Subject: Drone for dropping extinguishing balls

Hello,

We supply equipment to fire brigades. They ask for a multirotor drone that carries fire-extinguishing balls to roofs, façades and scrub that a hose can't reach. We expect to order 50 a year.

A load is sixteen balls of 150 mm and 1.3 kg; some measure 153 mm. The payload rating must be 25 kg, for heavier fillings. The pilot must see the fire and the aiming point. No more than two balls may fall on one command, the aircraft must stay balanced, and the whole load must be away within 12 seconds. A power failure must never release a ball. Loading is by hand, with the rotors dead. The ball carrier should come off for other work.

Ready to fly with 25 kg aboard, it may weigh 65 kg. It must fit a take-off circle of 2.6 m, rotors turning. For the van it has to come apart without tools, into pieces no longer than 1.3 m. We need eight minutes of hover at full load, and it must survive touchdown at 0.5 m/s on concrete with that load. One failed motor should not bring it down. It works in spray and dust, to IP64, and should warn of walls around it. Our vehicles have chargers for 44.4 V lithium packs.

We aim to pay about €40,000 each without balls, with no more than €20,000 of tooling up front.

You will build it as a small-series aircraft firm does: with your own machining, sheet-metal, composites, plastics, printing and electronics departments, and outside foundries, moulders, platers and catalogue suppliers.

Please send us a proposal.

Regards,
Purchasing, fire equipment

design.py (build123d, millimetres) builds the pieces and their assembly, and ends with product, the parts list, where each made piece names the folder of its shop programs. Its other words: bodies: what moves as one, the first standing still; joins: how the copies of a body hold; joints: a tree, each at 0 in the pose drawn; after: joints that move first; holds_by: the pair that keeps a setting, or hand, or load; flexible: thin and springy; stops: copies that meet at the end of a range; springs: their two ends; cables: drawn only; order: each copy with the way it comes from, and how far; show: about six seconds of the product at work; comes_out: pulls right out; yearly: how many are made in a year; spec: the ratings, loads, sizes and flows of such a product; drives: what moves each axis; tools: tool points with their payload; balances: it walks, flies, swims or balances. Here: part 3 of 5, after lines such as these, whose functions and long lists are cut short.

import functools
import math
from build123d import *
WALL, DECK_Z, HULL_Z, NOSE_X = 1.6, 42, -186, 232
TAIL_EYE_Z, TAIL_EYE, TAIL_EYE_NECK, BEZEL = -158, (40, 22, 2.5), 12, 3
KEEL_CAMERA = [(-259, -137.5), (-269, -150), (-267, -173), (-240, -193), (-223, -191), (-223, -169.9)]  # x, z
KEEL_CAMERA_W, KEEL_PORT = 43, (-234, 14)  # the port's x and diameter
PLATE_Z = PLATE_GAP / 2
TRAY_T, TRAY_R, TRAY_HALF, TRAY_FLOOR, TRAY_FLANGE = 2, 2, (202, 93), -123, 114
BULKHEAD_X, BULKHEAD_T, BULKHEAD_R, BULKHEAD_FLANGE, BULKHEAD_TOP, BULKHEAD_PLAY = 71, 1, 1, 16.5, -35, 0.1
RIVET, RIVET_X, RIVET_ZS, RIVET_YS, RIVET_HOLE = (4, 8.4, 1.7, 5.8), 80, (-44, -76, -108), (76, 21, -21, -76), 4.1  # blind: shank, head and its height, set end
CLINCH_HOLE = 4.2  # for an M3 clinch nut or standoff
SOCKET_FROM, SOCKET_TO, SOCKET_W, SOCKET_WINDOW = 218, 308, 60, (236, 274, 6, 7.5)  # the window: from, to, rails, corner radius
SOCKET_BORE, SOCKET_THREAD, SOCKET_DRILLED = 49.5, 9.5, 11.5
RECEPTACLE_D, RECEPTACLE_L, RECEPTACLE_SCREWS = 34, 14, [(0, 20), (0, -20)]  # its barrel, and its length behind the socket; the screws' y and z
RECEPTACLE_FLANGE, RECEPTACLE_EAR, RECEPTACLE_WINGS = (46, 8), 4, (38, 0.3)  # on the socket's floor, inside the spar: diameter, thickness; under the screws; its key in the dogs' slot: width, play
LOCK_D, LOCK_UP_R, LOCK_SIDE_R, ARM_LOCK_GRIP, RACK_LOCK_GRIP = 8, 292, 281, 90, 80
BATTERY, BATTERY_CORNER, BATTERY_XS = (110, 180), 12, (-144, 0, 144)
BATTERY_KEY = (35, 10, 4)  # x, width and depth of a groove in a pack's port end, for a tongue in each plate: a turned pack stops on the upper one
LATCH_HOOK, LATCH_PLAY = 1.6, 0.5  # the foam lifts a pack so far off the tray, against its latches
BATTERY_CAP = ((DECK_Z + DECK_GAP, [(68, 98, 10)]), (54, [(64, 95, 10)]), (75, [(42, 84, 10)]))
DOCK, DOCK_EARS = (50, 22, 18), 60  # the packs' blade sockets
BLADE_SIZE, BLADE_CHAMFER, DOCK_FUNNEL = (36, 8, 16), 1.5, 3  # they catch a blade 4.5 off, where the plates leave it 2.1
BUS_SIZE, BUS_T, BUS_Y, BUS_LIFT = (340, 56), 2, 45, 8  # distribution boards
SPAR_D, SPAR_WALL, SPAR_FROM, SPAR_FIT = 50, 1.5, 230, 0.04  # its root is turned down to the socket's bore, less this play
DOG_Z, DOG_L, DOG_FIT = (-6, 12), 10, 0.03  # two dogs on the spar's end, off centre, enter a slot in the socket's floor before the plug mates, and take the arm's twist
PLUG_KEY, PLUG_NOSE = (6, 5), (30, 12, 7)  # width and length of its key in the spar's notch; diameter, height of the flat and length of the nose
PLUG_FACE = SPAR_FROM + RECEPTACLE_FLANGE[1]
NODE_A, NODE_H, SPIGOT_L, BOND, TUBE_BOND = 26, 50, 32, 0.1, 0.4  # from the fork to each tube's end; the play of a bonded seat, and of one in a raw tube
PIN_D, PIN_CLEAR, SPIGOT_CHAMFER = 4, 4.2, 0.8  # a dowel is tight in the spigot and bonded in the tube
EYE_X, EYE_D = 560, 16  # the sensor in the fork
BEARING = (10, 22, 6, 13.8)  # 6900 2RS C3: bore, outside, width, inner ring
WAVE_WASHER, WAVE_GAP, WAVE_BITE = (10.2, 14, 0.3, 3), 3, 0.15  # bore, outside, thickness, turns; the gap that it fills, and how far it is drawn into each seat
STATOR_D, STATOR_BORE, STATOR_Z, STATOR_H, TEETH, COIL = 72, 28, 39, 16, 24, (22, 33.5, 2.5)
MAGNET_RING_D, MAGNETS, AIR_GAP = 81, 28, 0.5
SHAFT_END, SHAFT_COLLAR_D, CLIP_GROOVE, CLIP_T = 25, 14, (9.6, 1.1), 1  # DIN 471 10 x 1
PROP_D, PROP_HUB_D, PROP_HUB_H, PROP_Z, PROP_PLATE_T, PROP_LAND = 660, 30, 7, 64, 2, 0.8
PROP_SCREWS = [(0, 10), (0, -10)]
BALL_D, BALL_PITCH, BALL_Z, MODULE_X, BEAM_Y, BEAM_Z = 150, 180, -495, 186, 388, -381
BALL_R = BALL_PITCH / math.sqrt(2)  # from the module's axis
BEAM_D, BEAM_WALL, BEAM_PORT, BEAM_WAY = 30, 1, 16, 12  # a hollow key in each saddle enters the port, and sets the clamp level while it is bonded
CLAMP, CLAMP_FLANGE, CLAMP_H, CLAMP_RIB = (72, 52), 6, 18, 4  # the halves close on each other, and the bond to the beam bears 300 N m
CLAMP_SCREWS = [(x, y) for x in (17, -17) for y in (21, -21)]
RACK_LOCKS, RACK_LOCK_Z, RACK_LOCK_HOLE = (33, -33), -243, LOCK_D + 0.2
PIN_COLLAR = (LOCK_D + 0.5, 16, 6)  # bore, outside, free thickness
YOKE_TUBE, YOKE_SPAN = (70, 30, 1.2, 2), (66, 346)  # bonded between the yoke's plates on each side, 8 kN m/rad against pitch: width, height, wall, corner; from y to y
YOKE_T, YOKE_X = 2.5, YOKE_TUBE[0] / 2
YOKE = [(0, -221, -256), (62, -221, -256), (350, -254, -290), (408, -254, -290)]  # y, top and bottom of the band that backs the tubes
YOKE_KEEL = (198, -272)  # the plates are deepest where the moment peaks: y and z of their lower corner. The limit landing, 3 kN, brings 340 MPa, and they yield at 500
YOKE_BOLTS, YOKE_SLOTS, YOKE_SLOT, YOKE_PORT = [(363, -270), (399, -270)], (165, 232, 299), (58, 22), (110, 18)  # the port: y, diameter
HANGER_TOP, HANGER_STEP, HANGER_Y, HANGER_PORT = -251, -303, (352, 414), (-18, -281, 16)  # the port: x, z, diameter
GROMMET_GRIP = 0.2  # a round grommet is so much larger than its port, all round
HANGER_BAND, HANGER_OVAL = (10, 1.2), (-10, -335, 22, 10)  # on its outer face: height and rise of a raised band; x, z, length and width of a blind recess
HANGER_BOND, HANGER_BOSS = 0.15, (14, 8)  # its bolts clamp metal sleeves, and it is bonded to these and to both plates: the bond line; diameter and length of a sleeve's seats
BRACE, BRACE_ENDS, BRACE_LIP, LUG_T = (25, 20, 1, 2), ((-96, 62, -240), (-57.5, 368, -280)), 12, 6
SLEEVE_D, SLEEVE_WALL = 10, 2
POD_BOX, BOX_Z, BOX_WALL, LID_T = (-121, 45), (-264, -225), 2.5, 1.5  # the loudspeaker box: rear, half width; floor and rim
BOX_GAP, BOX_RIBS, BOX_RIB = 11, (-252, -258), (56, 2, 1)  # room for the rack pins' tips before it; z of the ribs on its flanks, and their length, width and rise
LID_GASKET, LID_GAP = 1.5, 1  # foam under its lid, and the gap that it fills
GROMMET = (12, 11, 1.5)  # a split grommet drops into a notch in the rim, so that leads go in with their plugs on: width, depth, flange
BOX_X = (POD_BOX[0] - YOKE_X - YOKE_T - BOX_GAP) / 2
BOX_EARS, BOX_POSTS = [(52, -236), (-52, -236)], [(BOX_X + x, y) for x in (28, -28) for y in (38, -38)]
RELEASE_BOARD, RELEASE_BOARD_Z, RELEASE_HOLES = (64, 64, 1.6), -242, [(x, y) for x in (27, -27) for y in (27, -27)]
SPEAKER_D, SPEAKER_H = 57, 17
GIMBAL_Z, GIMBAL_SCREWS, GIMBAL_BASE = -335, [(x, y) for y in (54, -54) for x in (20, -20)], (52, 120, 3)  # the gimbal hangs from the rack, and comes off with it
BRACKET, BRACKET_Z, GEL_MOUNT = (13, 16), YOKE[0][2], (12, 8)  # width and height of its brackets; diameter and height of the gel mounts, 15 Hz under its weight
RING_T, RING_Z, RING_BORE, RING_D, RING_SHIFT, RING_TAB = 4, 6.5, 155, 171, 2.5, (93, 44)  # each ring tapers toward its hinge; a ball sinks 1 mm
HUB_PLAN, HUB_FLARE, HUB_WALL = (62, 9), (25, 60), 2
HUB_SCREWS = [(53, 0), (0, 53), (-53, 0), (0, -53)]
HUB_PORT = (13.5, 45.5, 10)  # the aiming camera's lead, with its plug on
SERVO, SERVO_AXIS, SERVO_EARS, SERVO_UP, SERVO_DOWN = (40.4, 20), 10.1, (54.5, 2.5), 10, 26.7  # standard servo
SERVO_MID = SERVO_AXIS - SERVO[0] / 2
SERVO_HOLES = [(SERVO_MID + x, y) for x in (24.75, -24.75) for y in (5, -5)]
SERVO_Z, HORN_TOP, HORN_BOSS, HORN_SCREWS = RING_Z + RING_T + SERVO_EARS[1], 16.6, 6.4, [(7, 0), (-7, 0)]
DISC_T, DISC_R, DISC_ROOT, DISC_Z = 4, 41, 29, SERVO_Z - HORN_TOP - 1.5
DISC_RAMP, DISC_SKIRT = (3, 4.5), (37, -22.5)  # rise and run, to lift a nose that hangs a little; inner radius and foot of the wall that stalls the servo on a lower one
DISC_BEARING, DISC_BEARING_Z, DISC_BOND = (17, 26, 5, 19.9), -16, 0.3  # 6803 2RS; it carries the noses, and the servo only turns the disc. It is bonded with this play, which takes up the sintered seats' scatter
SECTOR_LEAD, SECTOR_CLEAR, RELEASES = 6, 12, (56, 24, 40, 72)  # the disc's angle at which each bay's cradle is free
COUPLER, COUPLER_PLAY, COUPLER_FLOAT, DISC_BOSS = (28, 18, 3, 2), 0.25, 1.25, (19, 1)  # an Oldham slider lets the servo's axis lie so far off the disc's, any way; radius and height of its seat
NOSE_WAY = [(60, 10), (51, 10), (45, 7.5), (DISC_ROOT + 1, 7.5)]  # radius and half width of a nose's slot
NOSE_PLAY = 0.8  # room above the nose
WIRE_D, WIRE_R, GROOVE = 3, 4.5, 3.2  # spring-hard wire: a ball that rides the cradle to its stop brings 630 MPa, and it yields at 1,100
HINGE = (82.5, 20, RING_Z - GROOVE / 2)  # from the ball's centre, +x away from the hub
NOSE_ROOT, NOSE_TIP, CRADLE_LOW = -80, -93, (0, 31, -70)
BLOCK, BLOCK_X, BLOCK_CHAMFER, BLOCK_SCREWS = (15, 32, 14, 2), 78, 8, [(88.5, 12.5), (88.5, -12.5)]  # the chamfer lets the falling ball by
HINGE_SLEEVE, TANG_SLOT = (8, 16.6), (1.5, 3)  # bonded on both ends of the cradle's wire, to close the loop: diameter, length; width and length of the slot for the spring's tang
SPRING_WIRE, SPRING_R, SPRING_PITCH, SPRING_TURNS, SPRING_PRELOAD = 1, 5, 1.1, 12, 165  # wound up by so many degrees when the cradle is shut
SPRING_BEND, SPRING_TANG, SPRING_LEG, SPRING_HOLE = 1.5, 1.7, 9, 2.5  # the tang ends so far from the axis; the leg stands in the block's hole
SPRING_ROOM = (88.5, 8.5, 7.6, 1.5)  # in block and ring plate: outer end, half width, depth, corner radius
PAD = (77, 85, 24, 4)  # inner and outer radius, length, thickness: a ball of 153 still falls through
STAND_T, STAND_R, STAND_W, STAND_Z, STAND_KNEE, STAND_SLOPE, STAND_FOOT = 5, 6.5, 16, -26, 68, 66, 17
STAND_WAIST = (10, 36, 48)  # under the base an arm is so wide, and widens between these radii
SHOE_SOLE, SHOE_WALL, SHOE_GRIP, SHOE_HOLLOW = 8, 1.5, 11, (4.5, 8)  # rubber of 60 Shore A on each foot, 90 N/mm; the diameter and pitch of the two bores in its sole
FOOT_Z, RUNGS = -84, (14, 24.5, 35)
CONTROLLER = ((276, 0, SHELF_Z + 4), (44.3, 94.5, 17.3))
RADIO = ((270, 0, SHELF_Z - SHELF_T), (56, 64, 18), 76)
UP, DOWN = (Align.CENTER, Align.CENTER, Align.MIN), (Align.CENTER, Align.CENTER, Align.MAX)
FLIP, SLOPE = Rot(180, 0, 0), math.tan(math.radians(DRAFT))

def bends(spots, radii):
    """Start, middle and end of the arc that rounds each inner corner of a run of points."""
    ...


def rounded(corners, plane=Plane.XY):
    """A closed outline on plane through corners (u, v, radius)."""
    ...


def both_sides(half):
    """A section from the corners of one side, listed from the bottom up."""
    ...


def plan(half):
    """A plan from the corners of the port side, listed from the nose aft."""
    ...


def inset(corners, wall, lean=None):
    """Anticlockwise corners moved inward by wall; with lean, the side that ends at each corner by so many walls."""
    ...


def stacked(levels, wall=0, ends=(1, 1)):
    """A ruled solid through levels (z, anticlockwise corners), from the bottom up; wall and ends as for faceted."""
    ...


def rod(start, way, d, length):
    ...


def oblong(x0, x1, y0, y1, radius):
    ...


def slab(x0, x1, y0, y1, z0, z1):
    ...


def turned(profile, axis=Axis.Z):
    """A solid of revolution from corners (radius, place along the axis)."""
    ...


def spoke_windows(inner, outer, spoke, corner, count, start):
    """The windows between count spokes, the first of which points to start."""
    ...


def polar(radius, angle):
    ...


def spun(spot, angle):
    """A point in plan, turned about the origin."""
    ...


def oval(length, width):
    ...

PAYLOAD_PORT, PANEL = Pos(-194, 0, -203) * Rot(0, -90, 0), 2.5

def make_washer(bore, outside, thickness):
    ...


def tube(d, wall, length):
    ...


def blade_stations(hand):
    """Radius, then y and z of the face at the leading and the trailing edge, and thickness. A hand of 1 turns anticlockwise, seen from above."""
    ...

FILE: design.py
def propeller(hand):
    """26 x 8.5 inches, with a flat face and a cambered back; bought in carbon, balanced."""
    outlines = []
    for r, y0, z0, y1, z1, thick in blade_stations(hand):
        back = [Vector(r, y0 + (y1 - y0) * s, z0 + (z1 - z0) * s + PROP_LAND + (thick - PROP_LAND) * rise) for s, rise in ((0, 0), (0.1, 0.62), (0.33, 1), (0.65, 0.7), (1, 0))]
        outlines.append(Wire([Edge.make_spline(back), Edge.make_line(back[-1], (r, y1, z1)), Edge.make_line((r, y1, z1), (r, y0, z0)), Edge.make_line((r, y0, z0), back[0])]))
    blade = Solid.make_loft(outlines)
    with BuildPart() as prop:
        Cylinder(PROP_HUB_D / 2, PROP_HUB_H, align=UP)
        add([blade, Rot(0, 0, 180) * blade])
        Hole(BEARING[0] / 2)
        with Locations(*PROP_SCREWS):
            Hole(3.2 / 2)
    return prop.part


def make_ccw_propeller():
    return propeller(1)


def make_cw_propeller():
    return propeller(-1)


def make_propeller_plate():
    with BuildPart() as plate:
        Cylinder(PROP_HUB_D / 2, PROP_PLATE_T, align=UP)
        Hole(4.5 / 2)
        with Locations(*PROP_SCREWS):
            Hole(3.4 / 2)
    return plate.part


# ---------------------------------------------------------------- rack
def yoke_height(y):
    """The yoke tube's axis at y."""
    (y0, top0, low0), (y1, top1, low1) = YOKE[1:3]
    return (top0 + low0 + (top1 + low1 - top0 - low0) * (abs(y) - y0) / (y1 - y0)) / 2


YOKE_SLOPE = math.degrees(math.atan2(YOKE[2][1] - YOKE[1][1], YOKE[2][0] - YOKE[1][0]))


def yoke_slot(side, y):
    return Pos(side * y, yoke_height(y)) * Rot(0, 0, side * YOKE_SLOPE)


def make_yoke_plate():
    """Drawn flat: x runs across the aircraft, y up."""
    with BuildPart() as plate:
        with BuildSketch():
            add(Face(rounded(both_sides([(*YOKE_KEEL, 40), *((y, low, r) for (y, _, low), r in zip(YOKE[2:], (40, 4)))] + [(y, top, r) for (y, top, _), r in zip(YOKE[:0:-1], (4, 40, 40))]))))
            with Locations(*[yoke_slot(s, y) for y in YOKE_SLOTS for s in (1, -1)]):
                SlotOverall(*YOKE_SLOT, mode=Mode.SUBTRACT)
            with Locations(*[yoke_slot(s, YOKE_PORT[0]) for s in (1, -1)]):
                Circle(YOKE_PORT[1] / 2, mode=Mode.SUBTRACT)
            for spots, d in (([(s * y, z) for y, z in YOKE_BOLTS for s in (1, -1)], 5.5), ([(y, RACK_LOCK_Z) for y in RACK_LOCKS], RACK_LOCK_HOLE), (BOX_EARS, 4.5)):
                with Locations(*spots):
                    Circle(d / 2, mode=Mode.SUBTRACT)
        extrude(amount=YOKE_T)
    return plate.part


YOKE_TUBE_L = YOKE_SPAN[1] - YOKE_SPAN[0]


def make_yoke_tube():
    """Along x from its port, which goes through both sides."""
    width, height, wall, corner = YOKE_TUBE
    with BuildPart() as box:
        with BuildSketch(Plane.YZ.offset(YOKE_SPAN[0] - YOKE_PORT[0])):
            RectangleRounded(width, height, corner)
            RectangleRounded(width - 2 * wall, height - 2 * wall, corner - wall, mode=Mode.SUBTRACT)
        extrude(amount=YOKE_TUBE_L)
        add(rod((0, -width, 0), (0, 1, 0), YOKE_PORT[1], 2 * width), mode=Mode.SUBTRACT)
    return box.part


def make_gimbal_bracket():
    """Bonded between the yoke's plates, beside the belly mount; open below, round the bosses of two inserts."""
    width, height = BRACKET
    with BuildPart() as bracket:
        Box(2 * YOKE_X, width, height, align=UP)
        Box(2 * (YOKE_X - HUB_WALL), width - 2 * HUB_WALL, height - HUB_WALL, align=UP, mode=Mode.SUBTRACT)
        with Locations(*[(x, 0) for x, _ in GIMBAL_SCREWS[:2]]):
            Cylinder(GEL_MOUNT[0] / 2, height, align=UP)
            Cylinder(4 / 2, 8, align=UP, mode=Mode.SUBTRACT)
    return bracket.part


BRACE_SPAN = (Vector(BRACE_ENDS[1]) - Vector(BRACE_ENDS[0])).length


def brace_place(side):
    """A brace's frame: from the loudspeaker box along +x to the hanger."""
    a, b = (Vector(x, side * y, z) for x, y, z in BRACE_ENDS)
    along = (b - a).normalized()
    return Plane(a, x_dir=along, z_dir=Vector(0, 0, 1) - along * along.Z).location


def make_brace():
    width, height, wall, corner = BRACE
    with BuildPart() as brace:
        with BuildSketch(Plane.YZ.offset(-BRACE_LIP)):
            RectangleRounded(width, height, corner)
            RectangleRounded(width - 2 * wall, height - 2 * wall, corner - wall, mode=Mode.SUBTRACT)
        extrude(amount=BRACE_SPAN + 2 * BRACE_LIP)
        with Locations((0, 0), (BRACE_SPAN, 0)):
            Hole(5.5 / 2)
    return brace.part


SLEEVE_L = BRACE[1] - 2 * BRACE[2] - 0.3


def make_brace_sleeve():
    """Bonded inside the brace, round its bolt."""
    with BuildPart() as sleeve:
        add(tube(SLEEVE_D, SLEEVE_WALL, SLEEVE_L))
    return sleeve.part


def lug(place, x0, x1, y0, y1):
    """A shelf under a brace's end, with the hole for its bolt."""
    low = -BRACE[1] / 2 - LUG_T
    shelf = Solid.extrude(Face(rounded(oblong(x0, x1, y0, y1, 5), Plane.XY.offset(low))), (0, 0, LUG_T))
    return place * shelf.cut(rod((0, 0, low), (0, 0, 1), 5.5, LUG_T))


def box_plan(x, y, radius):
    return oblong(-x, x, -y, y, radius)


def saddle():
    """A split clamp's fixed half, below a beam along x: ribbed flanks, a key, and holes for four inserts."""
    half_x, half_y, key = CLAMP[0] / 2, CLAMP[1] / 2, BEAM_PORT / 2 - 0.2
    with BuildPart() as seat:
        extrude(Face(rounded(box_plan(half_x, half_y, 3))), 22, dir=(0, 0, -1))
        pockets = [slab(*sorted((sx * CLAMP_RIB / 2, sx * (half_x - CLAMP_RIB))), *sorted((sy * 9, sy * half_y)), -20, -3.5) for sx in (1, -1) for sy in (1, -1)]
        add([pocket.cut(rod((-half_x, 0, 0), (1, 0, 0), BEAM_D + 5, CLAMP[0])) for pocket in pockets], mode=Mode.SUBTRACT)
        add([rod((x, y, 0), (0, 0, -1), 9.6, 13) for x, y in CLAMP_SCREWS])
        add(rod((-half_x, 0, 0), (1, 0, 0), BEAM_D + BOND, CLAMP[0]), mode=Mode.SUBTRACT)
        add(turned([(0, -18), (key, -18), (key, -11), (key - 0.5, -10.5), (0, -10.5)]))
        add([rod((x, y, 0), (0, 0, -1), 5, 11) for x, y in CLAMP_SCREWS] + [rod((0, 0, 0), (0, 0, -1), BEAM_WAY, 23)], mode=Mode.SUBTRACT)
    return seat.part

def hanger(side):
    inner, outer = HANGER_Y
    mid, half, half_x = side * (inner + outer) / 2, (outer - inner) / 2, YOKE_X + YOKE_T
    shifted = lambda corners, y: [(u, v + y, r) for u, v, r in corners]
    levels = [(BEAM_Z + 21, shifted(box_plan(CLAMP[0] / 2, CLAMP[1] / 2, 3), side * BEAM_Y)), (HANGER_STEP - 4, shifted(box_plan(half_x - 2, half - 3, 3), mid + side * 1.5)),
              (HANGER_STEP, shifted(box_plan(half_x, half, 3), mid)), (HANGER_TOP - 3, shifted(box_plan(half_x, half, 3), mid)),
              (HANGER_TOP, shifted(box_plan(half_x, half - 3, 3), mid))]
    span, rebate = sorted((side * (inner - 1), side * (YOKE[-1][0] + 0.5))), YOKE_X - HANGER_BOND
    (band, rise), (oval_x, oval_z, *oval_size), (port_x, port_z, port_d) = HANGER_BAND, HANGER_OVAL, HANGER_PORT
    patch = lambda grow, y, depth: Solid.extrude(Face(rounded(oval(*(size + grow for size in oval_size)), Plane.XZ.offset(-side * y))).translate((oval_x, 0, oval_z)), (0, side * depth, 0))
    with BuildPart() as block:
        add(stacked(levels))
        add(Pos(0, side * BEAM_Y, BEAM_Z) * FLIP * saddle())
        room = [levels[0], *((z, shifted(box_plan(rebate, half - less, 3), mid + side * shift)) for z, less, shift in ((HANGER_STEP - 2, 3, 1.5), (HANGER_STEP + 2, 0, 0), (HANGER_TOP - 1, 0, 0)))]
        add(stacked(room, HUB_WALL), mode=Mode.SUBTRACT)
        add([rod((s * YOKE_X, side * y, z), (-s, 0, 0), *HANGER_BOSS) for y, z in YOKE_BOLTS for s in (1, -1)])
        add([slab(3 - half_x, half_x - 3, *sorted((side * (outer - 1), side * (outer + rise))), HANGER_STEP, HANGER_STEP + band), patch(4, outer - 4, 2.5)])
        add(lug(brace_place(side) * Pos(BRACE_SPAN, 0, 0), -11, 14, *sorted((-side * 22, side * 12))))
        add([slab(*sorted((s * rebate, s * (half_x + 0.3))), *span, YOKE[-1][2] - 0.3, HANGER_TOP + 1) for s in (1, -1)], mode=Mode.SUBTRACT)
        add([rod((-half_x, side * y, z), (1, 0, 0), SLEEVE_D + 2 * BOND, 2 * half_x) for y, z in YOKE_BOLTS], mode=Mode.SUBTRACT)
        add([rod((0, side * BEAM_Y, BEAM_Z + 20), (0, 0, 1), BEAM_WAY, 6), rod((port_x, side * (inner - 1), port_z), (0, side, 0), port_d, HUB_WALL + 1.5)], mode=Mode.SUBTRACT)
        add(patch(0, outer - 2, 3), mode=Mode.SUBTRACT)
    return block.part


def make_hanger_sleeve():
    """As long as the yoke's tubes are wide."""
    with BuildPart() as sleeve:
        add(tube(SLEEVE_D, SLEEVE_WALL, 2 * YOKE_X))
    return sleeve.part


def make_pin_collar():
    return make_washer(*PIN_COLLAR)


def make_port_hanger():
    return hanger(1)


def make_starboard_hanger():
    return hanger(-1)


BEAM_HALF, BEAM_PORTS = MODULE_X + CLAMP[0] / 2, ((0, 1), (MODULE_X, -1), (-MODULE_X, -1))  # x of each port, and whether it faces up or down


def make_beam():
    with BuildPart() as beam:
        add(Pos(-BEAM_HALF, 0, 0) * Rot(0, 90, 0) * tube(BEAM_D, BEAM_WALL, 2 * BEAM_HALF))
        add([rod((x, 0, 0), (0, 0, way), BEAM_PORT, BEAM_D) for x, way in BEAM_PORTS], mode=Mode.SUBTRACT)
    return beam.part


def cap_pockets():
    with BuildSketch() as pockets:
        with GridLocations(CLAMP[0] / 2 - CLAMP_RIB / 2, CLAMP[1] + 2, 2, 2):
            RectangleRounded(CLAMP[0] / 2 - 1.5 * CLAMP_RIB, 21, 3.5)
    return pockets.sketch


def make_clamp_cap():
    with BuildPart() as cap:
        with BuildSketch():
            RectangleRounded(*CLAMP, 3)
        extrude(amount=CLAMP_H)
        extrude(cap_pockets().moved(Pos(0, 0, CLAMP_FLANGE)), CLAMP_H, dir=(0, 0, 1), mode=Mode.SUBTRACT)
        with BuildSketch(Plane.YZ):
            with Locations((CLAMP[1] / 2, CLAMP_H), (-CLAMP[1] / 2, CLAMP_H)):
                RegularPolygon(7, 4)
            Circle((BEAM_D + BOND) / 2)
        extrude(amount=CLAMP[0], both=True, mode=Mode.SUBTRACT)
        with Locations(*CLAMP_SCREWS):
            Hole(4.5 / 2)
    return cap.part


BOX_FRONT = -YOKE_X - YOKE_T
BOX_HALF = (BOX_X - POD_BOX[0], POD_BOX[1])
BOX_PORT_Z, BOX_PORT_X, LID_Z = -231, BOX_X + 12, BOX_Z[1] + LID_GAP
BOX_PORTS = [Pos(x, y, BOX_PORT_Z) * Rot(0, 0, turn) for x, y, turn in ((BOX_PORT_X, POD_BOX[1], 90), (BOX_PORT_X, -POD_BOX[1], -90), (POD_BOX[0], 0, 180))]  # on the walls, x outward


def make_speaker_box():
    floor, rim = BOX_Z
    with BuildPart() as box:
        with BuildSketch(Plane.XY.offset(floor)):
            with Locations((BOX_X, 0)):
                RectangleRounded(2 * BOX_HALF[0], 2 * BOX_HALF[1], 6)
        extrude(amount=rim - floor)
        fillet(box.edges().group_by(Axis.Z)[0], 3)
        add([lug(brace_place(side), -20, 11, -12, 12) for side in (1, -1)])
        add([slab(BOX_FRONT - BOX_GAP - 4, BOX_FRONT, *sorted((s * 39, s * 58)), BOX_EARS[0][1] - 6, rim) for s in (1, -1)] + [slab(BOX_FRONT - BOX_GAP - 2, BOX_FRONT, -10, 10, -255, rim)])
        with Locations(*[(BOX_X, 0, z) for z in BOX_RIBS]):
            Box(BOX_RIB[0], 2 * (BOX_HALF[1] + BOX_RIB[2]), BOX_RIB[1])
        with BuildSketch(Plane.XY.offset(floor + BOX_WALL)):
            with Locations((BOX_X, 0)):
                RectangleRounded(2 * (BOX_HALF[0] - BOX_WALL), 2 * (BOX_HALF[1] - BOX_WALL), 3.5)
        extrude(amount=rim - floor, mode=Mode.SUBTRACT)
        add([rod((x, y, floor + 1), (0, 0, 1), 9.5, rim - floor - 1) for x, y in BOX_POSTS] + [rod((BOX_X + x, y, floor + 1), (0, 0, 1), 7, RELEASE_BOARD_Z - floor - 1) for x, y in RELEASE_HOLES])
        add([rod((x, y, rim), (0, 0, 1), 7, LID_GAP) for x, y in BOX_POSTS])
        add([rod((x, y, LID_Z), (0, 0, -1), 4, 8) for x, y in BOX_POSTS] + [rod((BOX_X + x, y, RELEASE_BOARD_Z), (0, 0, -1), 4, 8) for x, y in RELEASE_HOLES], mode=Mode.SUBTRACT)
        add([rod((BOX_FRONT, y, z), (-1, 0, 0), 5, 12) for y, z in BOX_EARS], mode=Mode.SUBTRACT)
        add([rod((BOX_X + x, y, floor), (0, 0, 1), 4, BOX_WALL) for r, n in ((7, 6), (14, 12), (21, 18)) for k in range(n) for x, y in [polar(r, 360 * k / n)]], mode=Mode.SUBTRACT)
        add([port * slab(-BOX_WALL - 1, 1, -GROMMET[0] / 2, GROMMET[0] / 2, rim - BOX_PORT_Z - GROMMET[1], 10) for port in BOX_PORTS], mode=Mode.SUBTRACT)
    return box.part


def make_speaker_lid():
    with BuildPart() as lid:
        with BuildSketch():
            RectangleRounded(2 * BOX_HALF[0], 2 * BOX_HALF[1], 6)
            with Locations(*[(x - BOX_X, y) for x, y in BOX_POSTS]):
                Circle(3.4 / 2, mode=Mode.SUBTRACT)
        extrude(amount=LID_T)
    return lid.part


def make_lid_gasket():
    with BuildPart() as gasket:
        posts = [(x - BOX_X, y) for x, y in BOX_POSTS]
        with BuildSketch():
            RectangleRounded(2 * BOX_HALF[0], 2 * BOX_HALF[1], 6)
            with BuildSketch(mode=Mode.SUBTRACT):
                Rectangle(2 * (BOX_HALF[0] - BOX_WALL - 1), 2 * (BOX_HALF[1] - BOX_WALL - 1))
                with Locations(*posts):
                    Circle(6, mode=Mode.SUBTRACT)
            with Locations(*posts):
                Circle(7.2 / 2, mode=Mode.SUBTRACT)
        extrude(amount=LID_GASKET)
    return gasket.part


def make_release_board():
    with BuildPart() as board:
        with BuildSketch():
            RectangleRounded(*RELEASE_BOARD[:2], 3)
            with Locations(*RELEASE_HOLES):
                Circle(3.2 / 2, mode=Mode.SUBTRACT)
        extrude(amount=RELEASE_BOARD[2])
    return board.part


# ---------------------------------------------------------------- drop module
BAYS = [Rot(0, 0, 45 + 90 * k) * Pos(BALL_R, 0, 0) for k in range(4)]  # each ball's frame


def hub_plan():
    far, near = HUB_PLAN
    return [(*spun(spot, 90 * k), 3) for k in range(4) for spot in ((far, near), (near, far))]


def spring_room():
    """Open toward the ball."""
    end, half, _, corner = SPRING_ROOM
    with BuildSketch() as room:
        with Locations((end - 8, 0)):
            RectangleRounded(16, 2 * half, corner)
    return room.sketch


def make_ring_plate():
    with BuildPart() as plate:
        with BuildSketch() as outline:
            Rectangle(BALL_PITCH, BALL_PITCH)
            with Locations(*BAYS):
                with Locations((-RING_SHIFT, 0)):
                    Circle(RING_D / 2)
                with Locations((RING_TAB[0] - 10, 0)):
                    Rectangle(20, RING_TAB[1])
            fillet(outline.vertices(), 2)
            with Locations(*BAYS):
                Circle(RING_BORE / 2, mode=Mode.SUBTRACT)
                add(spring_room(), mode=Mode.SUBTRACT)
                with Locations(*BLOCK_SCREWS):
                    Circle(3.4 / 2, mode=Mode.SUBTRACT)
            with PolarLocations(73, 4):
                SlotOverall(18, 12, mode=Mode.SUBTRACT)
            with Locations((SERVO_MID, 0)):
                RectangleRounded(SERVO[0] + 0.6, SERVO[1] + 0.6, 1, mode=Mode.SUBTRACT)
            for s in (1, -1):
                add(Face(rounded([(s * x, s * y, 4) for x, y in ((46, 15), (17, 36.5), (-17, 36.5), (-46, 15))])), mode=Mode.SUBTRACT)
            for spots, d in ((HUB_SCREWS, 4.5), (SERVO_HOLES, 2.5), ([HUB_PORT[:2]], HUB_PORT[2])):
                with Locations(*spots):
                    Circle(d / 2, mode=Mode.SUBTRACT)
        extrude(amount=RING_T)
    return plate.part


HUB_TURN = Rot(0, 0, 45)


def make_module_hub():
    """Square to its foot, as it is packed for sintering; the beam runs along a diagonal."""
    floor, axis = RING_Z + RING_T, BEAM_Z - BALL_Z
    x, y = CLAMP[0] / 2, CLAMP[1] / 2
    neck = [(x, y - 4, 3), (x - 4, y, 3), (4 - x, y, 3), (-x, y - 4, 3), (-x, 4 - y, 3), (4 - x, -y, 3), (x - 4, -y, 3), (x, 4 - y, 3)]
    levels = [(floor, hub_plan()), (HUB_FLARE[0], hub_plan()), (HUB_FLARE[1], neck), (axis - 21, neck)]
    with BuildPart() as hub:
        add([HUB_TURN * stacked(levels), HUB_TURN * Pos(0, 0, axis) * saddle()])
        add(HUB_TURN * stacked(levels, HUB_WALL, (-1, 1)), mode=Mode.SUBTRACT)
        for k in range(4):
            add(HUB_TURN * Rot(0, 0, 90 * k) * slab(HUB_SCREWS[0][0] - 5, HUB_PLAN[0] - 1, -5, 5, floor, floor + 13))
        add([HUB_TURN * rod((u, v, floor), (0, 0, 1), 5, 11) for u, v in HUB_SCREWS] + [rod((0, 0, axis - 26), (0, 0, 1), BEAM_WAY, 8)], mode=Mode.SUBTRACT)
    return hub.part


NOSE_Z = DISC_Z + WIRE_D / 2


def make_module_base():
    """Guides the cradles' noses, and carries the release disc's bearing on a spigot."""
    bore, _, width, inner = DISC_BEARING
    floor, seat, top = STAND_Z + HUB_WALL, (bore - DISC_BOND) / 2, DISC_BEARING_Z + width - 0.2
    with BuildPart() as base:
        extrude(Face(rounded(hub_plan(), Plane.XY.offset(RING_Z))), RING_Z - STAND_Z, dir=(0, 0, -1))
        room = Solid.extrude(Face(rounded(inset(hub_plan(), HUB_WALL), Plane.XY.offset(RING_Z))), (0, 0, floor - RING_Z))
        walls = [Rot(0, 0, 90 * k) * wall for k in range(4) for wall in (slab(48, 70, -4.5, 4.5, STAND_Z, RING_Z), Rot(0, 0, 45) * slab(DISC_R + 2, 60, -11, 11, NOSE_Z - 3, RING_Z))]
        add(room.cut(*walls), mode=Mode.SUBTRACT)
        add(turned([(0, floor), (inner / 2, floor), (inner / 2, DISC_BEARING_Z), (seat, DISC_BEARING_Z), (seat, top - 0.6), (seat - 0.6, top), (0, top)]))
        with BuildSketch(Plane.XY.offset(STAND_Z)):
            for k in range(4):
                Polygon(*[spun(c[:2], 45 + 90 * k) for c in plan([(*spot, 0) for spot in NOSE_WAY])], align=None)
        extrude(amount=NOSE_Z + WIRE_D / 2 + NOSE_PLAY - STAND_Z, mode=Mode.SUBTRACT)
        for spots, d in ((HUB_SCREWS, 4.5), ([HUB_PORT[:2]], HUB_PORT[2]), (AIM_SCREWS, 4), ([(0, 0)], bore - 5)):
            with Locations(*spots):
                Hole(d / 2)
    return base.part


def make_release_disc():
    """Four sectors of different length: as the disc turns anticlockwise they slip from under the noses one after another.

    The servo drives it through the coupler, which slides along y in its pocket. It cannot come home over a cradle that hangs open.
    """
    (rise, run), (skirt, foot), (_, outside, width, _) = DISC_RAMP, DISC_SKIRT, DISC_BEARING
    spans = [(45 + 90 * k + SECTOR_CLEAR - release, 45 + 90 * k + SECTOR_LEAD) for k, release in enumerate(RELEASES)]
    under, seat, shoulder, top = DISC_Z - DISC_T, (outside + DISC_BOND) / 2, DISC_BEARING_Z + width, DISC_Z + DISC_BOSS[1]
    with BuildPart() as disc:
        with BuildSketch(Plane.XY.offset(foot)):
            for start, end in spans:
                Polygon((0, 0), polar(60, start), polar(60, (start + end) / 2), polar(60, end), align=None)
            Circle(DISC_R, mode=Mode.INTERSECT)
        extrude(amount=DISC_Z - foot)
        add(rod((0, 0, foot), (0, 0, 1), 2 * skirt, under - foot), mode=Mode.SUBTRACT)
        for start, _ in spans:
            with BuildSketch(Plane((0, 0, DISC_Z), x_dir=(*polar(1, start + 90), 0), z_dir=(*polar(1, start), 0))):
                Polygon((0, -rise), (run, 0), (0, 0), align=None)
            extrude(amount=DISC_R + 1, mode=Mode.SUBTRACT)
        add(turned([(0, top), (DISC_BOSS[0], top), (DISC_BOSS[0], DISC_Z), (DISC_ROOT, DISC_Z), (DISC_ROOT, under), (seat + 2.5, under), (seat + 2.5, DISC_BEARING_Z), (seat + 0.4, DISC_BEARING_Z),
                    (seat, DISC_BEARING_Z + 0.4), (seat, shoulder), (seat - 1.5, shoulder), (seat - 1.5, under), (0, under)]))
        with BuildSketch(Plane.XY.offset(COUPLER_Z)):
            RectangleRounded(COUPLER[0] + COUPLER_PLAY, COUPLER[1] + 2 * COUPLER_FLOAT, COUPLER[3])
        extrude(amount=COUPLER[2], mode=Mode.SUBTRACT)
    return disc.part


COUPLER_Z = DISC_Z + DISC_BOSS[1] - COUPLER[2]


def make_disc_coupler():
    """The heads of two screws in the servo's horn slide along x in its slot; the horn keeps it in the disc's pocket."""
    length, width, thickness, corner = COUPLER
    with BuildPart() as coupler:
        with BuildSketch():
            RectangleRounded(length, width, corner)
            SlotCenterToCenter(2 * (HORN_SCREWS[0][0] + COUPLER_FLOAT), HEADS["ISO4762"][3] + COUPLER_PLAY, mode=Mode.SUBTRACT)
            Circle(HORN_BOSS / 2 + COUPLER_FLOAT, mode=Mode.SUBTRACT)
        extrude(amount=thickness)
    return coupler.part


def cradle_corners():
    """The cradle's corners and the radius at each: from the hinge under the ball to the nose, and back on the other side."""
    hinge, root = Vector(HINGE), Vector(NOSE_ROOT, WIRE_R, NOSE_Z)
    normal = (root - hinge).cross(Vector(CRADLE_LOW) - hinge).normalized()
    centre = normal * normal.dot(hinge)
    radius = math.sqrt(((BALL_D + WIRE_D) / 2) ** 2 - centre.length ** 2)
    touches = []
    for spot in (hinge, root):
        out, share = (spot - centre).normalized(), radius / (spot - centre).length
        down = min(normal.cross(out), out.cross(normal), key=lambda v: v.Z)
        touches.append(out * share + down * math.sqrt(1 - share ** 2))
    apex = centre + (touches[0] + touches[1]) * (radius / (1 + touches[0].dot(touches[1])))
    side = [Vector(HINGE[0], WIRE_D, HINGE[2]), hinge, apex, root, Vector(NOSE_TIP, WIRE_R, NOSE_Z)]
    return side + [Vector(v.X, -v.Y, v.Z) for v in reversed(side)], [WIRE_R, radius, WIRE_R, WIRE_R, WIRE_R, WIRE_R, radius, WIRE_R]


def cradle_swing():
    """The angle at which the cradle's legs meet the ring plate."""
    corners, _ = cradle_corners()
    leg = corners[2] - corners[1]
    return round(math.degrees(math.atan2(-leg.Z, leg.X)), 1)


def make_cradle():
    corners, radii = cradle_corners()
    edges, last = [], corners[0]
    for start, middle, end in bends(corners, radii):
        edges += [Edge.make_line(last, start)] if (start - last).length > 0.01 else []
        edges.append(Edge.make_three_point_arc(start, middle, end))
        last = end
    path = Wire([*edges, Edge.make_line(last, corners[-1])])
    with BuildPart() as cradle:
        with BuildSketch(Plane(corners[0], z_dir=(0, 1, 0))):
            Circle(WIRE_D / 2)
        sweep(path=path)
    return cradle.part


TANG_ANGLE = 90 + math.degrees(math.asin(SPRING_BEND / (SPRING_R - SPRING_BEND)))  # the bend that aims the tang at the hinge's axis
TANG_ROOT = math.sqrt(SPRING_R * (SPRING_R - 2 * SPRING_BEND))
COIL_ANGLE = 360 * SPRING_TURNS + 270 - TANG_ANGLE
SPRING_HALF = SPRING_PITCH * COIL_ANGLE / 720
SPRING_TIPS = (HINGE[0] + SPRING_R, SPRING_HALF, HINGE[2] - SPRING_LEG), (HINGE[0] - SPRING_TANG, -SPRING_HALF, HINGE[2])
LEG_HOLE = (SPRING_TIPS[0][0] + (SPRING_WIRE - SPRING_HOLE) / 2, SPRING_HALF)  # the leg bears on its outer side


def make_hinge_sleeve():
    """Along z; it is the spring's arbor, and the block's pocket holds it sideways."""
    (d, length), (width, depth) = HINGE_SLEEVE, TANG_SLOT
    with BuildPart() as sleeve:
        add(tube(d, (d - GROOVE) / 2, length))
        add(slab(-d, 0, -width / 2, width / 2, length - depth, length), mode=Mode.SUBTRACT)
    return sleeve.part


def make_cradle_spring():
    """Shuts the empty cradle, which would else hang below the feet: 75 N mm against 25 of weight, 127 when open, and a ball brings 1,050.

    Its leg stands in the hinge block and its tang in the sleeve's slot."""
    length = 2 * SPRING_HALF + SPRING_WIRE + 0.1
    with BuildPart() as spring:
        add(Pos(HINGE[0], length / 2, HINGE[2]) * Rot(90, 0, 0) * tube(2 * SPRING_R + SPRING_WIRE + 0.04, SPRING_WIRE + 0.04, length))
        across = Plane((HINGE[0], -SPRING_HALF, HINGE[2]), x_dir=(1, 0, 0), z_dir=(0, -1, 0))
        root, coil_end = across.from_local_coords((-TANG_ROOT, 0)), across.from_local_coords(polar(SPRING_R, COIL_ANGLE))
        with BuildSketch(Plane(SPRING_TIPS[1], z_dir=(-1, 0, 0))):
            Circle(SPRING_WIRE / 2 - 0.02)
        sweep(path=Wire([Edge.make_line(SPRING_TIPS[1], root), Edge.make_tangent_arc(root, (-1, 0, 0), coil_end)]))
        add(rod(SPRING_TIPS[0], (0, 0, 1), SPRING_WIRE - 0.04, SPRING_LEG))
    return spring.part


def make_hinge_block():
    with BuildPart() as block:
        with BuildSketch(Plane.XY.offset(RING_Z)):
            with Locations((BLOCK_X + BLOCK[0] / 2, 0)):
                RectangleRounded(*BLOCK[:2], BLOCK[3])
        extrude(amount=-BLOCK[2])
        add(slab(HINGE[0] - GROOVE / 2, HINGE[0] + GROOVE / 2, -BLOCK[1], BLOCK[1], RING_Z - GROOVE, RING_Z), mode=Mode.SUBTRACT)
        extrude(spring_room().moved(Pos(0, 0, RING_Z)), SPRING_ROOM[2], dir=(0, 0, -1), mode=Mode.SUBTRACT)
        with Locations(*BLOCK_SCREWS):
            Hole(3 / 2)
        with Locations(LEG_HOLE):
            Hole(SPRING_HOLE / 2)
        with BuildSketch(Plane.XZ):
            with Locations((BLOCK_X, RING_Z - BLOCK[2])):
                RegularPolygon(BLOCK_CHAMFER, 4)
        extrude(amount=BLOCK[1], both=True, mode=Mode.SUBTRACT)
    return block.part


def make_ball_pad():
    inner, outer, length, thick = PAD
    with BuildPart() as pad:
        with BuildSketch() as outline:
            Circle(outer)
            Circle(inner, mode=Mode.SUBTRACT)
            with Locations((inner, 0)):
                Rectangle(30, length, mode=Mode.INTERSECT)
            fillet(outline.vertices(), 1.5)
        extrude(amount=thick)
    return pad.part


STAND_DROP = STAND_Z - STAND_T - SHOE_SOLE - FOOT_Z
STAND_HEEL = STAND_KNEE + STAND_DROP / math.tan(math.radians(STAND_SLOPE))
STAND_CORE, STAND_BORE, AIM_SCREWS, RUNG_HOLE = 19, 8, [(14, 0), (-14, 0)], (6, 5, 2)
LEGS = [Rot(0, 0, 90 * k) for k in range(4)]
SHOES = [leg * Pos(STAND_HEEL + STAND_FOOT, 0, FOOT_Z) for leg in LEGS]


def stand_cross(reach):
    """The stand's flat middle, with its arms out to reach."""
    waist, start, end = STAND_WAIST
    with BuildSketch() as cross:
        Circle(STAND_CORE)
        for k in range(len(LEGS)):
            Polygon(*[spun(c[:2], 90 * k) for c in plan([(reach, STAND_W / 2, 0), (end, STAND_W / 2, 0), (start, waist / 2, 0), (0, waist / 2, 0)])], align=None)
        Circle(STAND_BORE / 2, mode=Mode.SUBTRACT)
        with Locations(*HUB_SCREWS):
            Circle(4.5 / 2, mode=Mode.SUBTRACT)
    return cross.sketch


def make_module_stand():
    """A cross whose four arms fold down into ladder-like legs with feet; it is bent in T4, and then aged to T6."""
    mid = STAND_Z - STAND_T / 2
    spine = [Vector(0, 0, mid), Vector(STAND_KNEE, 0, mid), Vector(STAND_HEEL, 0, mid - STAND_DROP), Vector(STAND_HEEL + STAND_FOOT, 0, mid - STAND_DROP)]
    knee, heel = bends(spine, [STAND_R + STAND_T / 2] * 2)
    path = Wire([Edge.make_three_point_arc(*knee), Edge.make_line(knee[2], heel[0]), Edge.make_three_point_arc(*heel), Edge.make_line(heel[2], spine[3])])
    with BuildPart() as leg:
        with BuildSketch(Plane(knee[0], x_dir=(0, 1, 0), z_dir=(1, 0, 0))):
            Rectangle(STAND_W, STAND_T)
        sweep(path=path)
        with BuildSketch(Plane(spine[1], x_dir=spine[2] - spine[1], z_dir=(spine[2] - spine[1]).cross(Vector(0, 1, 0)))):
            with Locations(*[(run, 0) for run in RUNGS]):
                RectangleRounded(*RUNG_HOLE)
        extrude(amount=STAND_T, both=True, mode=Mode.SUBTRACT)
    with BuildPart() as stand:
        extrude(stand_cross(knee[0].X).moved(Pos(0, 0, STAND_Z)), STAND_T, dir=(0, 0, -1))
        add([at * leg.part for at in LEGS])
        with Locations(*AIM_SCREWS):
            Hole(3 / 2)
    return stand.part


def make_foot_shoe():
    """Pushed over the toe at x = 0, and bonded; its hollow sole is the landing's spring and damper."""
    (bore, pitch), height = SHOE_HOLLOW, SHOE_SOLE + STAND_T + SHOE_WALL
    with BuildPart() as shoe:
        with BuildSketch(Plane.YZ.offset(-SHOE_GRIP)):
            with Locations((0, height / 2)):
                RectangleRounded(STAND_W + 2 * SHOE_WALL, height, SHOE_WALL)
        extrude(amount=SHOE_GRIP + SHOE_WALL)
        fillet(shoe.edges().group_by(Axis.X)[-1], 1)
        with BuildSketch(Plane.YZ):
            with Locations((0, SHOE_SOLE + STAND_T / 2)):
                Rectangle(STAND_W, STAND_T)
            with Locations((pitch / 2, SHOE_SOLE / 2), (-pitch / 2, SHOE_SOLE / 2)):
                Circle(bore / 2)
        extrude(amount=-SHOE_GRIP, mode=Mode.SUBTRACT)
    return shoe.part


# ---------------------------------------------------------------- bought parts
HEX_KEYS = {"ISO4762": {2.5: 2, 3: 2.5, 4: 3, 5: 4, 6: 5}, "ISO7380": {2.5: 1.5, 3: 2, 4: 2.5, 5: 3, 6: 4}, "ISO10642": {3: 2, 5: 3}}
HEADS = {"ISO4762": {2.5: 4.5, 3: 5.5, 4: 7, 5: 8.5, 6: 10}, "ISO7380": {2.5: 4.7, 3: 5.7, 4: 7.6, 5: 9.5, 6: 10.5}, "ISO10642": {3: 6.7, 5: 11.2}}


@functools.cache
def make_screw(name):
    standard, size = name.split(" M")
    d, length = map(float, size.split("x"))
    r, head = d / 2, HEADS[standard][d] / 2
    top, crown = {"ISO4762": (d, [(r, 0), (head, 0), (head, 0.9 * d), (0.9 * head, d)]),
                  "ISO7380": (0.55 * d, [(r, 0), (head, 0), (head, 0.08 * d), (0.8 * head, 0.33 * d), (0.45 * head, 0.55 * d)]),
                  "ISO10642": (0, [(r, r - head), (head, 0)])}[standard]
    with BuildPart() as screw:
        add(turned([(0, -length), (0.76 * r, -length), (r, 0.12 * d - length), *crown, (0, top)]))
        with BuildSketch(Plane.XY.offset(top)):
            RegularPolygon(HEX_KEYS[standard][d] / 2, 6, major_radius=False)
        extrude(amount=-0.42 * d, mode=Mode.SUBTRACT)
    return screw.part


def make_lock_nut():
    """ISO 7040 M5."""
    with BuildPart() as nut:
        with BuildSketch():
            RegularPolygon(8 / 2, 6, major_radius=False)
        extrude(amount=4.7)
        Cylinder(7 / 2, 6.2, align=UP)
        Hole(5 / 2)
    return nut.part


def make_ring(profile):
    with BuildPart() as ring:
        add(turned(profile))
    return ring.part


def make_insert(d, length):
    return make_ring([(d / 2, 0), (d / 2 + 0.5, 0), (d / 2 + 0.5, -length), (d / 2, -length)])


def make_clinch_nut():
    return make_ring([(1.5, -0.9), (CLINCH_HOLE / 2, -0.9), (CLINCH_HOLE / 2, 0), (3.15, 0), (3.15, 1.5), (1.5, 1.5)])


def make_standoff():
    return make_ring([(1.5, 0), (2.1, 0), (2.1, TRAY_T + BUS_LIFT), (1.5, TRAY_T + BUS_LIFT)])


def make_blind_rivet():
    """Drawn set, with the stub of its mandrel."""
    (d, head, crown, bulb), back = RIVET, -TRAY_T - BULKHEAD_PLAY - BULKHEAD_T
    return make_ring([(0, crown / 3), (1.2, crown / 3), (1.2, crown), (0.32 * head, 0.8 * crown), (head / 2, crown / 3), (head / 2, 0), (d / 2, 0), (d / 2, back), (bulb / 2, back - 0.2), (bulb / 2, back - 2),
                      (d / 2, back - d), (0, back - d - 1.5)])


def make_dowel(length):
    r = PIN_D / 2
    return make_ring([(0, 0), (r - 0.4, 0), (r, 0.4), (r, length - 0.4), (r - 0.4, length), (0, length)])


def make_bearing_inner(bore, outside, width, inner):
    return make_ring([(bore / 2, 0), (inner / 2, 0), (inner / 2, width), (bore / 2, width)])


def make_bearing_outer(bore, outside, width, inner):
    """With its balls and seals."""
    r, lip, seal = outside / 2, outside / 2 - (inner - bore) / 2, inner / 2 + 0.05
    return make_ring([(seal, 0.3), (lip, 0.3), (lip, 0), (r, 0), (r, width), (lip, width), (lip, width - 0.3), (seal, width - 0.3)])


def make_wave_washer():
    """Its turns lie crest to crest."""
    bore, outside, thickness, turns = WAVE_WASHER
    rise = (WAVE_GAP + 2 * WAVE_BITE - thickness) / turns
    wave = (rise - thickness / 2) / 2
    with BuildPart() as washer:
        for k in range(turns):
            middle = wave + k * (turns * rise - 2 * wave) / (turns - 1)
            rims = [Edge.make_spline([(*polar(d / 2, a), middle + polar(wave, 3 * a + 180 * k)[0]) for a in range(0, 360, 10)], periodic=True) for d in (bore + 0.1 * (k % 2), outside - 0.1 * (k % 2))]
            extrude(Face.make_surface_from_curves(*rims), thickness, dir=(0, 0, 1))
    return washer.part


def make_o_ring(bore, cord):
    with BuildPart() as ring:
        Torus((bore + cord) / 2, cord / 2)
    return ring.part


def make_circlip():
    inner = CLIP_GROOVE[0] / 2
    with BuildPart() as clip:
        with BuildSketch():
            with Locations((0, 0.36)):
                Circle(inner + 1.44)
            with Locations((-2.7, -5.5), (2.7, -5.5)):
                RectangleRounded(3, 4.4, 1)
            Circle(inner, mode=Mode.SUBTRACT)
            Rectangle(2.4, 12, align=(Align.CENTER, Align.MAX), mode=Mode.SUBTRACT)
            with Locations((-2.7, -6.2), (2.7, -6.2)):
                Circle(0.75, mode=Mode.SUBTRACT)
        extrude(amount=CLIP_T)
    return clip.part


def stator_teeth():
    with BuildSketch() as teeth:
        Circle(STATOR_D / 2)
        Circle(STATOR_D / 2 - 1.6, mode=Mode.SUBTRACT)
        with PolarLocations(STATOR_D / 2, TEETH, 180 / TEETH):
            Rectangle(6, 2, mode=Mode.SUBTRACT)
        with PolarLocations(STATOR_D / 4 + 8, TEETH):
            Rectangle(STATOR_D / 2 - 18, 2.6)
        Circle(COIL[0] - 1)
        Circle(STATOR_BORE / 2, mode=Mode.SUBTRACT)
    return teeth.sketch


def make_stator_stack():
    with BuildPart() as stack:
        extrude(stator_teeth().moved(Pos(0, 0, STATOR_Z)), STATOR_H, dir=(0, 0, 1))
    return stack.part


def make_stator_windings():
    inner, outer, turn = COIL
    with BuildPart() as coil:
        with BuildSketch(Plane.YZ.offset(inner)):
            with Locations((0, STATOR_Z + STATOR_H / 2)):
                Rectangle(5.4, STATOR_H + 2 * turn)
                Rectangle(2.6, STATOR_H, mode=Mode.SUBTRACT)
        extrude(amount=outer - inner)
    with BuildPart() as windings:
        add([Rot(0, 0, 360 * k / TEETH) * coil.part for k in range(TEETH)])
        add(turned([(inner - 2, STATOR_Z - turn), (inner + 0.5, STATOR_Z - turn), (inner + 0.5, STATOR_Z - 0.5), (inner - 2, STATOR_Z - 0.5)]))  # the links between the coils
    return windings.part


def make_magnet_ring():
    with BuildPart() as ring:
        with BuildSketch(Plane.XY.offset(STATOR_Z)):
            Circle(MAGNET_RING_D / 2 - 0.02)
            Circle(STATOR_D / 2 + AIR_GAP, mode=Mode.SUBTRACT)
            with PolarLocations(STATOR_D / 2 + AIR_GAP, MAGNETS):
                Rectangle(4.4, 1.6, mode=Mode.SUBTRACT)
        extrude(amount=STATOR_H)
    return ring.part


def make_block(length, width, height, corner=3):
    with BuildPart() as block:
        with BuildSketch():
            RectangleRounded(length, width, corner)
        extrude(amount=height)
    return block.part


def make_cased_unit(size, pitch, turn=0, screw=3):
    """An electronics case with two ears."""
    with BuildPart() as unit:
        add(make_block(*size))
        chamfer(unit.edges().group_by(Axis.Z)[-1], 1.5)
        with BuildSketch():
            SlotCenterToCenter(pitch, 9, rotation=turn)
            with PolarLocations(pitch / 2, 2, turn):
                Circle((screw + 0.4) / 2, mode=Mode.SUBTRACT)
        extrude(amount=2)
    return unit.part


def make_radio():
    height = RADIO[1][2]
    with BuildPart() as radio:
        add(make_cased_unit(*RADIO[1:], 90))
        with BuildSketch(Plane.XY.offset(height)):
            RectangleRounded(40, 40, 4)
            add(spoke_windows(8, 18, 2.5, 1, 7, 0), mode=Mode.SUBTRACT)
        extrude(amount=8)
    return radio.part


def make_flight_controller():
    size = CONTROLLER[1]
    with BuildPart() as controller:
        add(make_block(*size))
        add(Pos(0, 0, size[2]) * make_block(38, 38, 14))
        chamfer(controller.edges().group_by(Axis.Z)[-1], 1.5)
    return controller.part


def make_battery():
    length, width = BATTERY
    levels = [(z, box_plan(*corner)) for z, (corner,) in BATTERY_CAP]
    top, foot, (key_x, key_w, key_depth), (blade_l, blade_w, blade_h) = levels[-1][0], TRAY_FLOOR + LATCH_PLAY, BATTERY_KEY, BLADE_SIZE
    with BuildPart() as pack:
        add(Pos(0, 0, foot) * make_block(length, width, levels[0][0] - foot, BATTERY_CORNER))
        chamfer(pack.edges().group_by(Axis.Z)[0], 2)
        add([slab(s * DOCK_EARS / 2 - 5, s * DOCK_EARS / 2 + 5, -5, 5, TRAY_FLOOR, TRAY_FLOOR + 4) for s in (1, -1)], mode=Mode.SUBTRACT)
        add(slab(key_x - key_w / 2, key_x + key_w / 2, width / 2 - key_depth, width, TRAY_FLOOR, DECK_Z - 2), mode=Mode.SUBTRACT)
        add(stacked(levels))
        add(stacked([(top, box_plan(17, 70, 4)), (top + 7, box_plan(13, 64, 4))]))
        add([slab(*sorted((s * 24, s * 80)), -55, 55, top - 12, top) for s in (1, -1)], mode=Mode.SUBTRACT)  # finger holds beside the handle
        with Locations((0, 0, foot)):
            Box(blade_l, blade_w, blade_h, align=DOWN)
        chamfer(pack.edges().group_by(Axis.Z)[0], BLADE_CHAMFER)
        half, catch = width / 2, PLATE_Z
        for side in (Location(), Rot(0, 0, 180)):  # a sprung latch on each side catches under the upper plate; a button in the cap, over a recess between two ribs, frees it
            add(side * slab(-17, 17, half - 5.5, half, -10, DECK_Z).cut(slab(-15, 15, half - 2.5, half, -10, DECK_Z - 2)), mode=Mode.SUBTRACT)
            add(side * Solid.extrude(Face(Wire.make_polygon([(-15, half, catch - 7), (-15, half + LATCH_HOOK, catch - 1), (-15, half + LATCH_HOOK, catch), (-15, half, catch)])), (30, 0, 0)))
            add(side * slab(-20, 20, half - 6, half + 8, top - 19, top - 6), mode=Mode.SUBTRACT)
            add([side * slab(-15, 15, half - 14, half - 2, top - 6, top + 3), *(side * slab(*sorted((s * 20, s * 24)), half - 8, half + 3, top - 22, top - 7) for s in (1, -1))])
    return pack.part


def make_battery_dock():
    length, width, height = BLADE_SIZE
    with BuildPart() as dock:
        add(make_cased_unit(DOCK, DOCK_EARS))
        for z, more in ((0, 2 * DOCK_FUNNEL), (DOCK_FUNNEL, 0)):
            with BuildSketch(Plane.XY.offset(z)):
                Rectangle(length + 0.2 + more, width + 0.2 + more)
        loft(mode=Mode.SUBTRACT)
        Box(length + 0.2, width + 0.2, height - TRAY_T + 0.5, align=UP, mode=Mode.SUBTRACT)
    return dock.part

def plug_nose(play=0):
    """A D in section, with a lead-in."""
    d, flat, length = PLUG_NOSE
    r, tip = (d + play) / 2, PLUG_FACE - length - 2 * play
    return turned([(0, tip), (r - 1, tip), (r, tip + 1), (r, PLUG_FACE), (0, PLUG_FACE)], Axis.X).cut(slab(tip, PLUG_FACE, -d, d, flat + play / 2, d))


RECEPTACLE_Z = DOG_Z[0] + RECEPTACLE_WINGS[1]


def make_arm_receptacle():
    """Blind-mate and front-mounted, with its leads leaving downward; its wings fit the dogs' slot one way only."""
    barrel, flange, (width, play) = (RECEPTACLE_D - BOND) / 2, RECEPTACLE_FLANGE[0] / 2, RECEPTACLE_WINGS
    with BuildPart() as receptacle:
        add(turned([(0, SOCKET_FROM), (barrel - 1, SOCKET_FROM), (barrel, SOCKET_FROM + 1), (barrel, SPAR_FROM), (flange, SPAR_FROM), (flange, PLUG_FACE - 1), (flange - 1, PLUG_FACE), (0, PLUG_FACE)], Axis.X))
        add(slab(SOCKET_FROM - RECEPTACLE_L, SPAR_FROM, -width / 2, width / 2, RECEPTACLE_Z, DOG_Z[1] - play))
        add(plug_nose(0.3), mode=Mode.SUBTRACT)
        add([rod((SPAR_FROM + ahead, y, z), (1, 0, 0), d, RECEPTACLE_FLANGE[1]) for y, z in RECEPTACLE_SCREWS for d, ahead in ((3.2, 0), (6.4, RECEPTACLE_EAR))], mode=Mode.SUBTRACT)
    return receptacle.part


PLUG_BACK = PLUG_FACE + 10


def make_arm_plug():
    """A key on its rim lies in the spar's notch."""
    width, depth = PLUG_KEY
    with BuildPart() as plug:
        add([plug_nose(), rod((PLUG_FACE, 0, 0), (1, 0, 0), SPAR_D - 2 * SPAR_WALL - TUBE_BOND, PLUG_BACK - PLUG_FACE)])
        add(slab(PLUG_FACE, PLUG_FACE + depth, (BOND - width) / 2, (width - BOND) / 2, 0, SOCKET_BORE / 2 - 0.4))
    return plug.part


def make_lock_pin(grip):
    """A ball lock pin with a round handle, drawn locked."""
    r = LOCK_D / 2
    with BuildPart() as pin:
        add(turned([(0, -grip - 7), (r - 1.2, -grip - 7), (r, -grip - 5.8), (r, 0), (8, 0), (8, 4.5), (11, 6), (11, 15), (9.5, 16.5), (r, 16.5), (r, 19), (0, 19)]))
        with Locations((3.25, 0, -grip - 1.5), (-3.25, 0, -grip - 1.5)):
            Sphere(1.5)
    return pin.part


def make_eye():
    """A barrel-shaped obstacle sensor whose shoulder seats on z = 0."""
    return make_ring([(0, -18), ((EYE_D - BOND) / 2, -18), ((EYE_D - BOND) / 2, 0), (10, 0), (10, 9), (8, 11), (6, 11), (6, 10), (0, 10)])


def make_flush_eye():
    return make_ring([(0, -16), (EYE_D / 2, -16), (EYE_D / 2, 0), (9.5, 0), (9.5, 1), (0, 1.5)])


def make_tail_eye():
    length, width, height = TAIL_EYE
    with BuildPart() as eye:
        with BuildSketch():
            SlotOverall(length, width)
        extrude(amount=height)
        Cylinder(TAIL_EYE_NECK / 2, 12, align=DOWN)
    return eye.part


def make_keel_camera():
    with BuildPart() as camera:
        extrude(Face(rounded([(x, z, 3) for x, z in KEEL_CAMERA], Plane.XZ)), KEEL_CAMERA_W / 2, both=True)
        add(keel_window(), mode=Mode.SUBTRACT)
    return camera.part


def keel_window():
    (x0, z0), (x1, z1) = KEEL_CAMERA[2:4]
    face = Plane(((x0 + x1) / 2, 0, (z0 + z1) / 2), x_dir=(0, 1, 0), z_dir=(z1 - z0, 0, x0 - x1))
    return face.location * Pos(0, 0, -2) * make_block(34, 24, 2, 5)


def make_keel_window():
    with BuildPart() as window:
        add(keel_window())
    return window.part


def make_radar():
    return make_ring([(0, 0), (18, 0), (18, 2.1), (23, 2.1), (23, 14), (0, 14)])


def make_antenna():
    return make_ring([(0, -9), (4, -9), (4, 0), (10, 0), (10, 8), (8.5, 10), (8.5, 50), (7, 52), (0, 52)])


def make_blanking_plug():
    return make_ring([(0, -6), (4, -6), (4, 0), (7, 0), (6, 1.2), (0, 1.2)])


def make_beam_plug():
    """A tube insert whose three fins are squeezed by the bore; drawn as fitted."""
    tip = BEAM_D / 2 - BEAM_WALL + 0.04
    fins = [corner for z in (-10, -7, -4) for corner in ((tip - 0.8, z), (tip, z + 1), (tip, z + 2), (tip - 0.8, z + 2))]
    return make_ring([(0, 0), (tip - 2, 0), (tip - 2, -10), *fins, (tip - 0.8, 0), (BEAM_D / 2, 0), (BEAM_D / 2 - 1, 2), (0, 2)])


def make_cable_bush():
    """Split, so that it closes round the lead."""
    r = HUB_PORT[2] / 2
    return make_ring([(1.7, 0), (r, 0), (r, RING_T), (r + 1, RING_T), (r + 1, RING_T + 1), (1.7, RING_T + 1)])


def make_grommet(d, at):
    """Split, with a bore for each lead; drawn on the wall's outer face, x outward, and squeezed by the lid."""
    width, depth, flange = GROMMET
    top = BOX_Z[1] - BOX_PORT_Z
    with BuildPart() as grommet:
        add(slab(-BOX_WALL - flange, flange, -width / 2 - flange, width / 2 + flange, top - depth - flange, top))
        add(slab(-BOX_WALL, 0, -width, width, -2 * depth, top).cut(slab(-BOX_WALL, 0, -width / 2, width / 2, top - depth, top)), mode=Mode.SUBTRACT)
        add([rod((-depth, y, z), (1, 0, 0), d, 2 * depth) for y, z in at], mode=Mode.SUBTRACT)
    return grommet.part


def make_hanger_grommet():
    """Split, with a bore for each lead; drawn on the wall's outer face, z inward."""
    r, flange = HANGER_PORT[2] / 2 + GROMMET_GRIP, GROMMET[2]
    with BuildPart() as grommet:
        add(turned([(0, -flange), (r + flange, -flange), (r + flange, 0), (r, 0), (r, HUB_WALL), (r + flange, HUB_WALL), (r + flange, HUB_WALL + flange), (0, HUB_WALL + flange)]))
        with Locations(*GROMMET_WAYS):
            Hole(3 / 2)
    return grommet.part


def make_gel_mount():
    """Its stud points up from z = 0, and its socket down."""
    d, height = GEL_MOUNT
    return make_ring([(0, 5), (1.5, 5), (1.5, 0), (d / 2, 0), (d / 2, -1), (d / 2 - 1, -height / 2), (d / 2, 1 - height), (d / 2, -height), (1.5, -height), (1.5, 4 - height), (0, 4 - height)])


def make_arming_button():
    return make_ring([(0, -9), (6, -9), (6, 0), (7, 0), (7, 1.5), (4.5, 1.5), (4.5, 2), (0, 2)])


def make_panel_nut(d, flats):
    with BuildPart() as nut:
        with BuildSketch():
            RegularPolygon(flats / 2, 6, major_radius=False)
            Circle(d / 2, mode=Mode.SUBTRACT)
        extrude(amount=2)
    return nut.part


def make_payload_socket():
    """GX16, its flange behind a panel whose front is z = 0."""
    return make_ring([(0, -14), (5, -14), (5, -10), (8, -10), (8, -5), (9.5, -5), (9.5, -PANEL), (8, -PANEL), (8, 9), (6.6, 9), (6.6, 1), (0, 1)])


def make_payload_plug():
    return make_ring([(0, 1), (6.5, 1), (6.5, 9), (8, 9), (8, 3), (9.3, 3), (9.3, 12), (7.5, 13), (7, 20), (5, 24), (0, 24)])


def make_speaker():
    r = SPEAKER_D / 2
    return make_ring([(r, 0), (r, 3), (22, 9), (14.5, 9), (14.5, SPEAKER_H), (0, SPEAKER_H), (0, 5), (8, 6), (r - 3.5, 1), (r - 3.5, 0)])


def make_aiming_camera():
    with BuildPart() as camera:
        add(make_cased_unit((20, 24, 14), 2 * AIM_SCREWS[0][0]))
        Cylinder(7, 24, align=UP)
    return camera.part


def make_servo_case():
    with BuildPart() as case:
        add(Pos(SERVO_MID, 0, -SERVO_DOWN) * make_block(*SERVO, SERVO_UP + SERVO_DOWN, 1))
        add(Pos(SERVO_MID, 0, 0) * make_block(SERVO_EARS[0], SERVO[1], SERVO_EARS[1], 1.6))
        add(rod((0, 0, SERVO_UP), (0, 0, 1), 13, 1.6))
        add([rod((x, y, 0), (0, 0, 1), 2.9, SERVO_EARS[1]) for x, y in SERVO_HOLES] + [rod((0, 0, SERVO_UP - 3), (0, 0, 1), 6, 5)], mode=Mode.SUBTRACT)
    return case.part
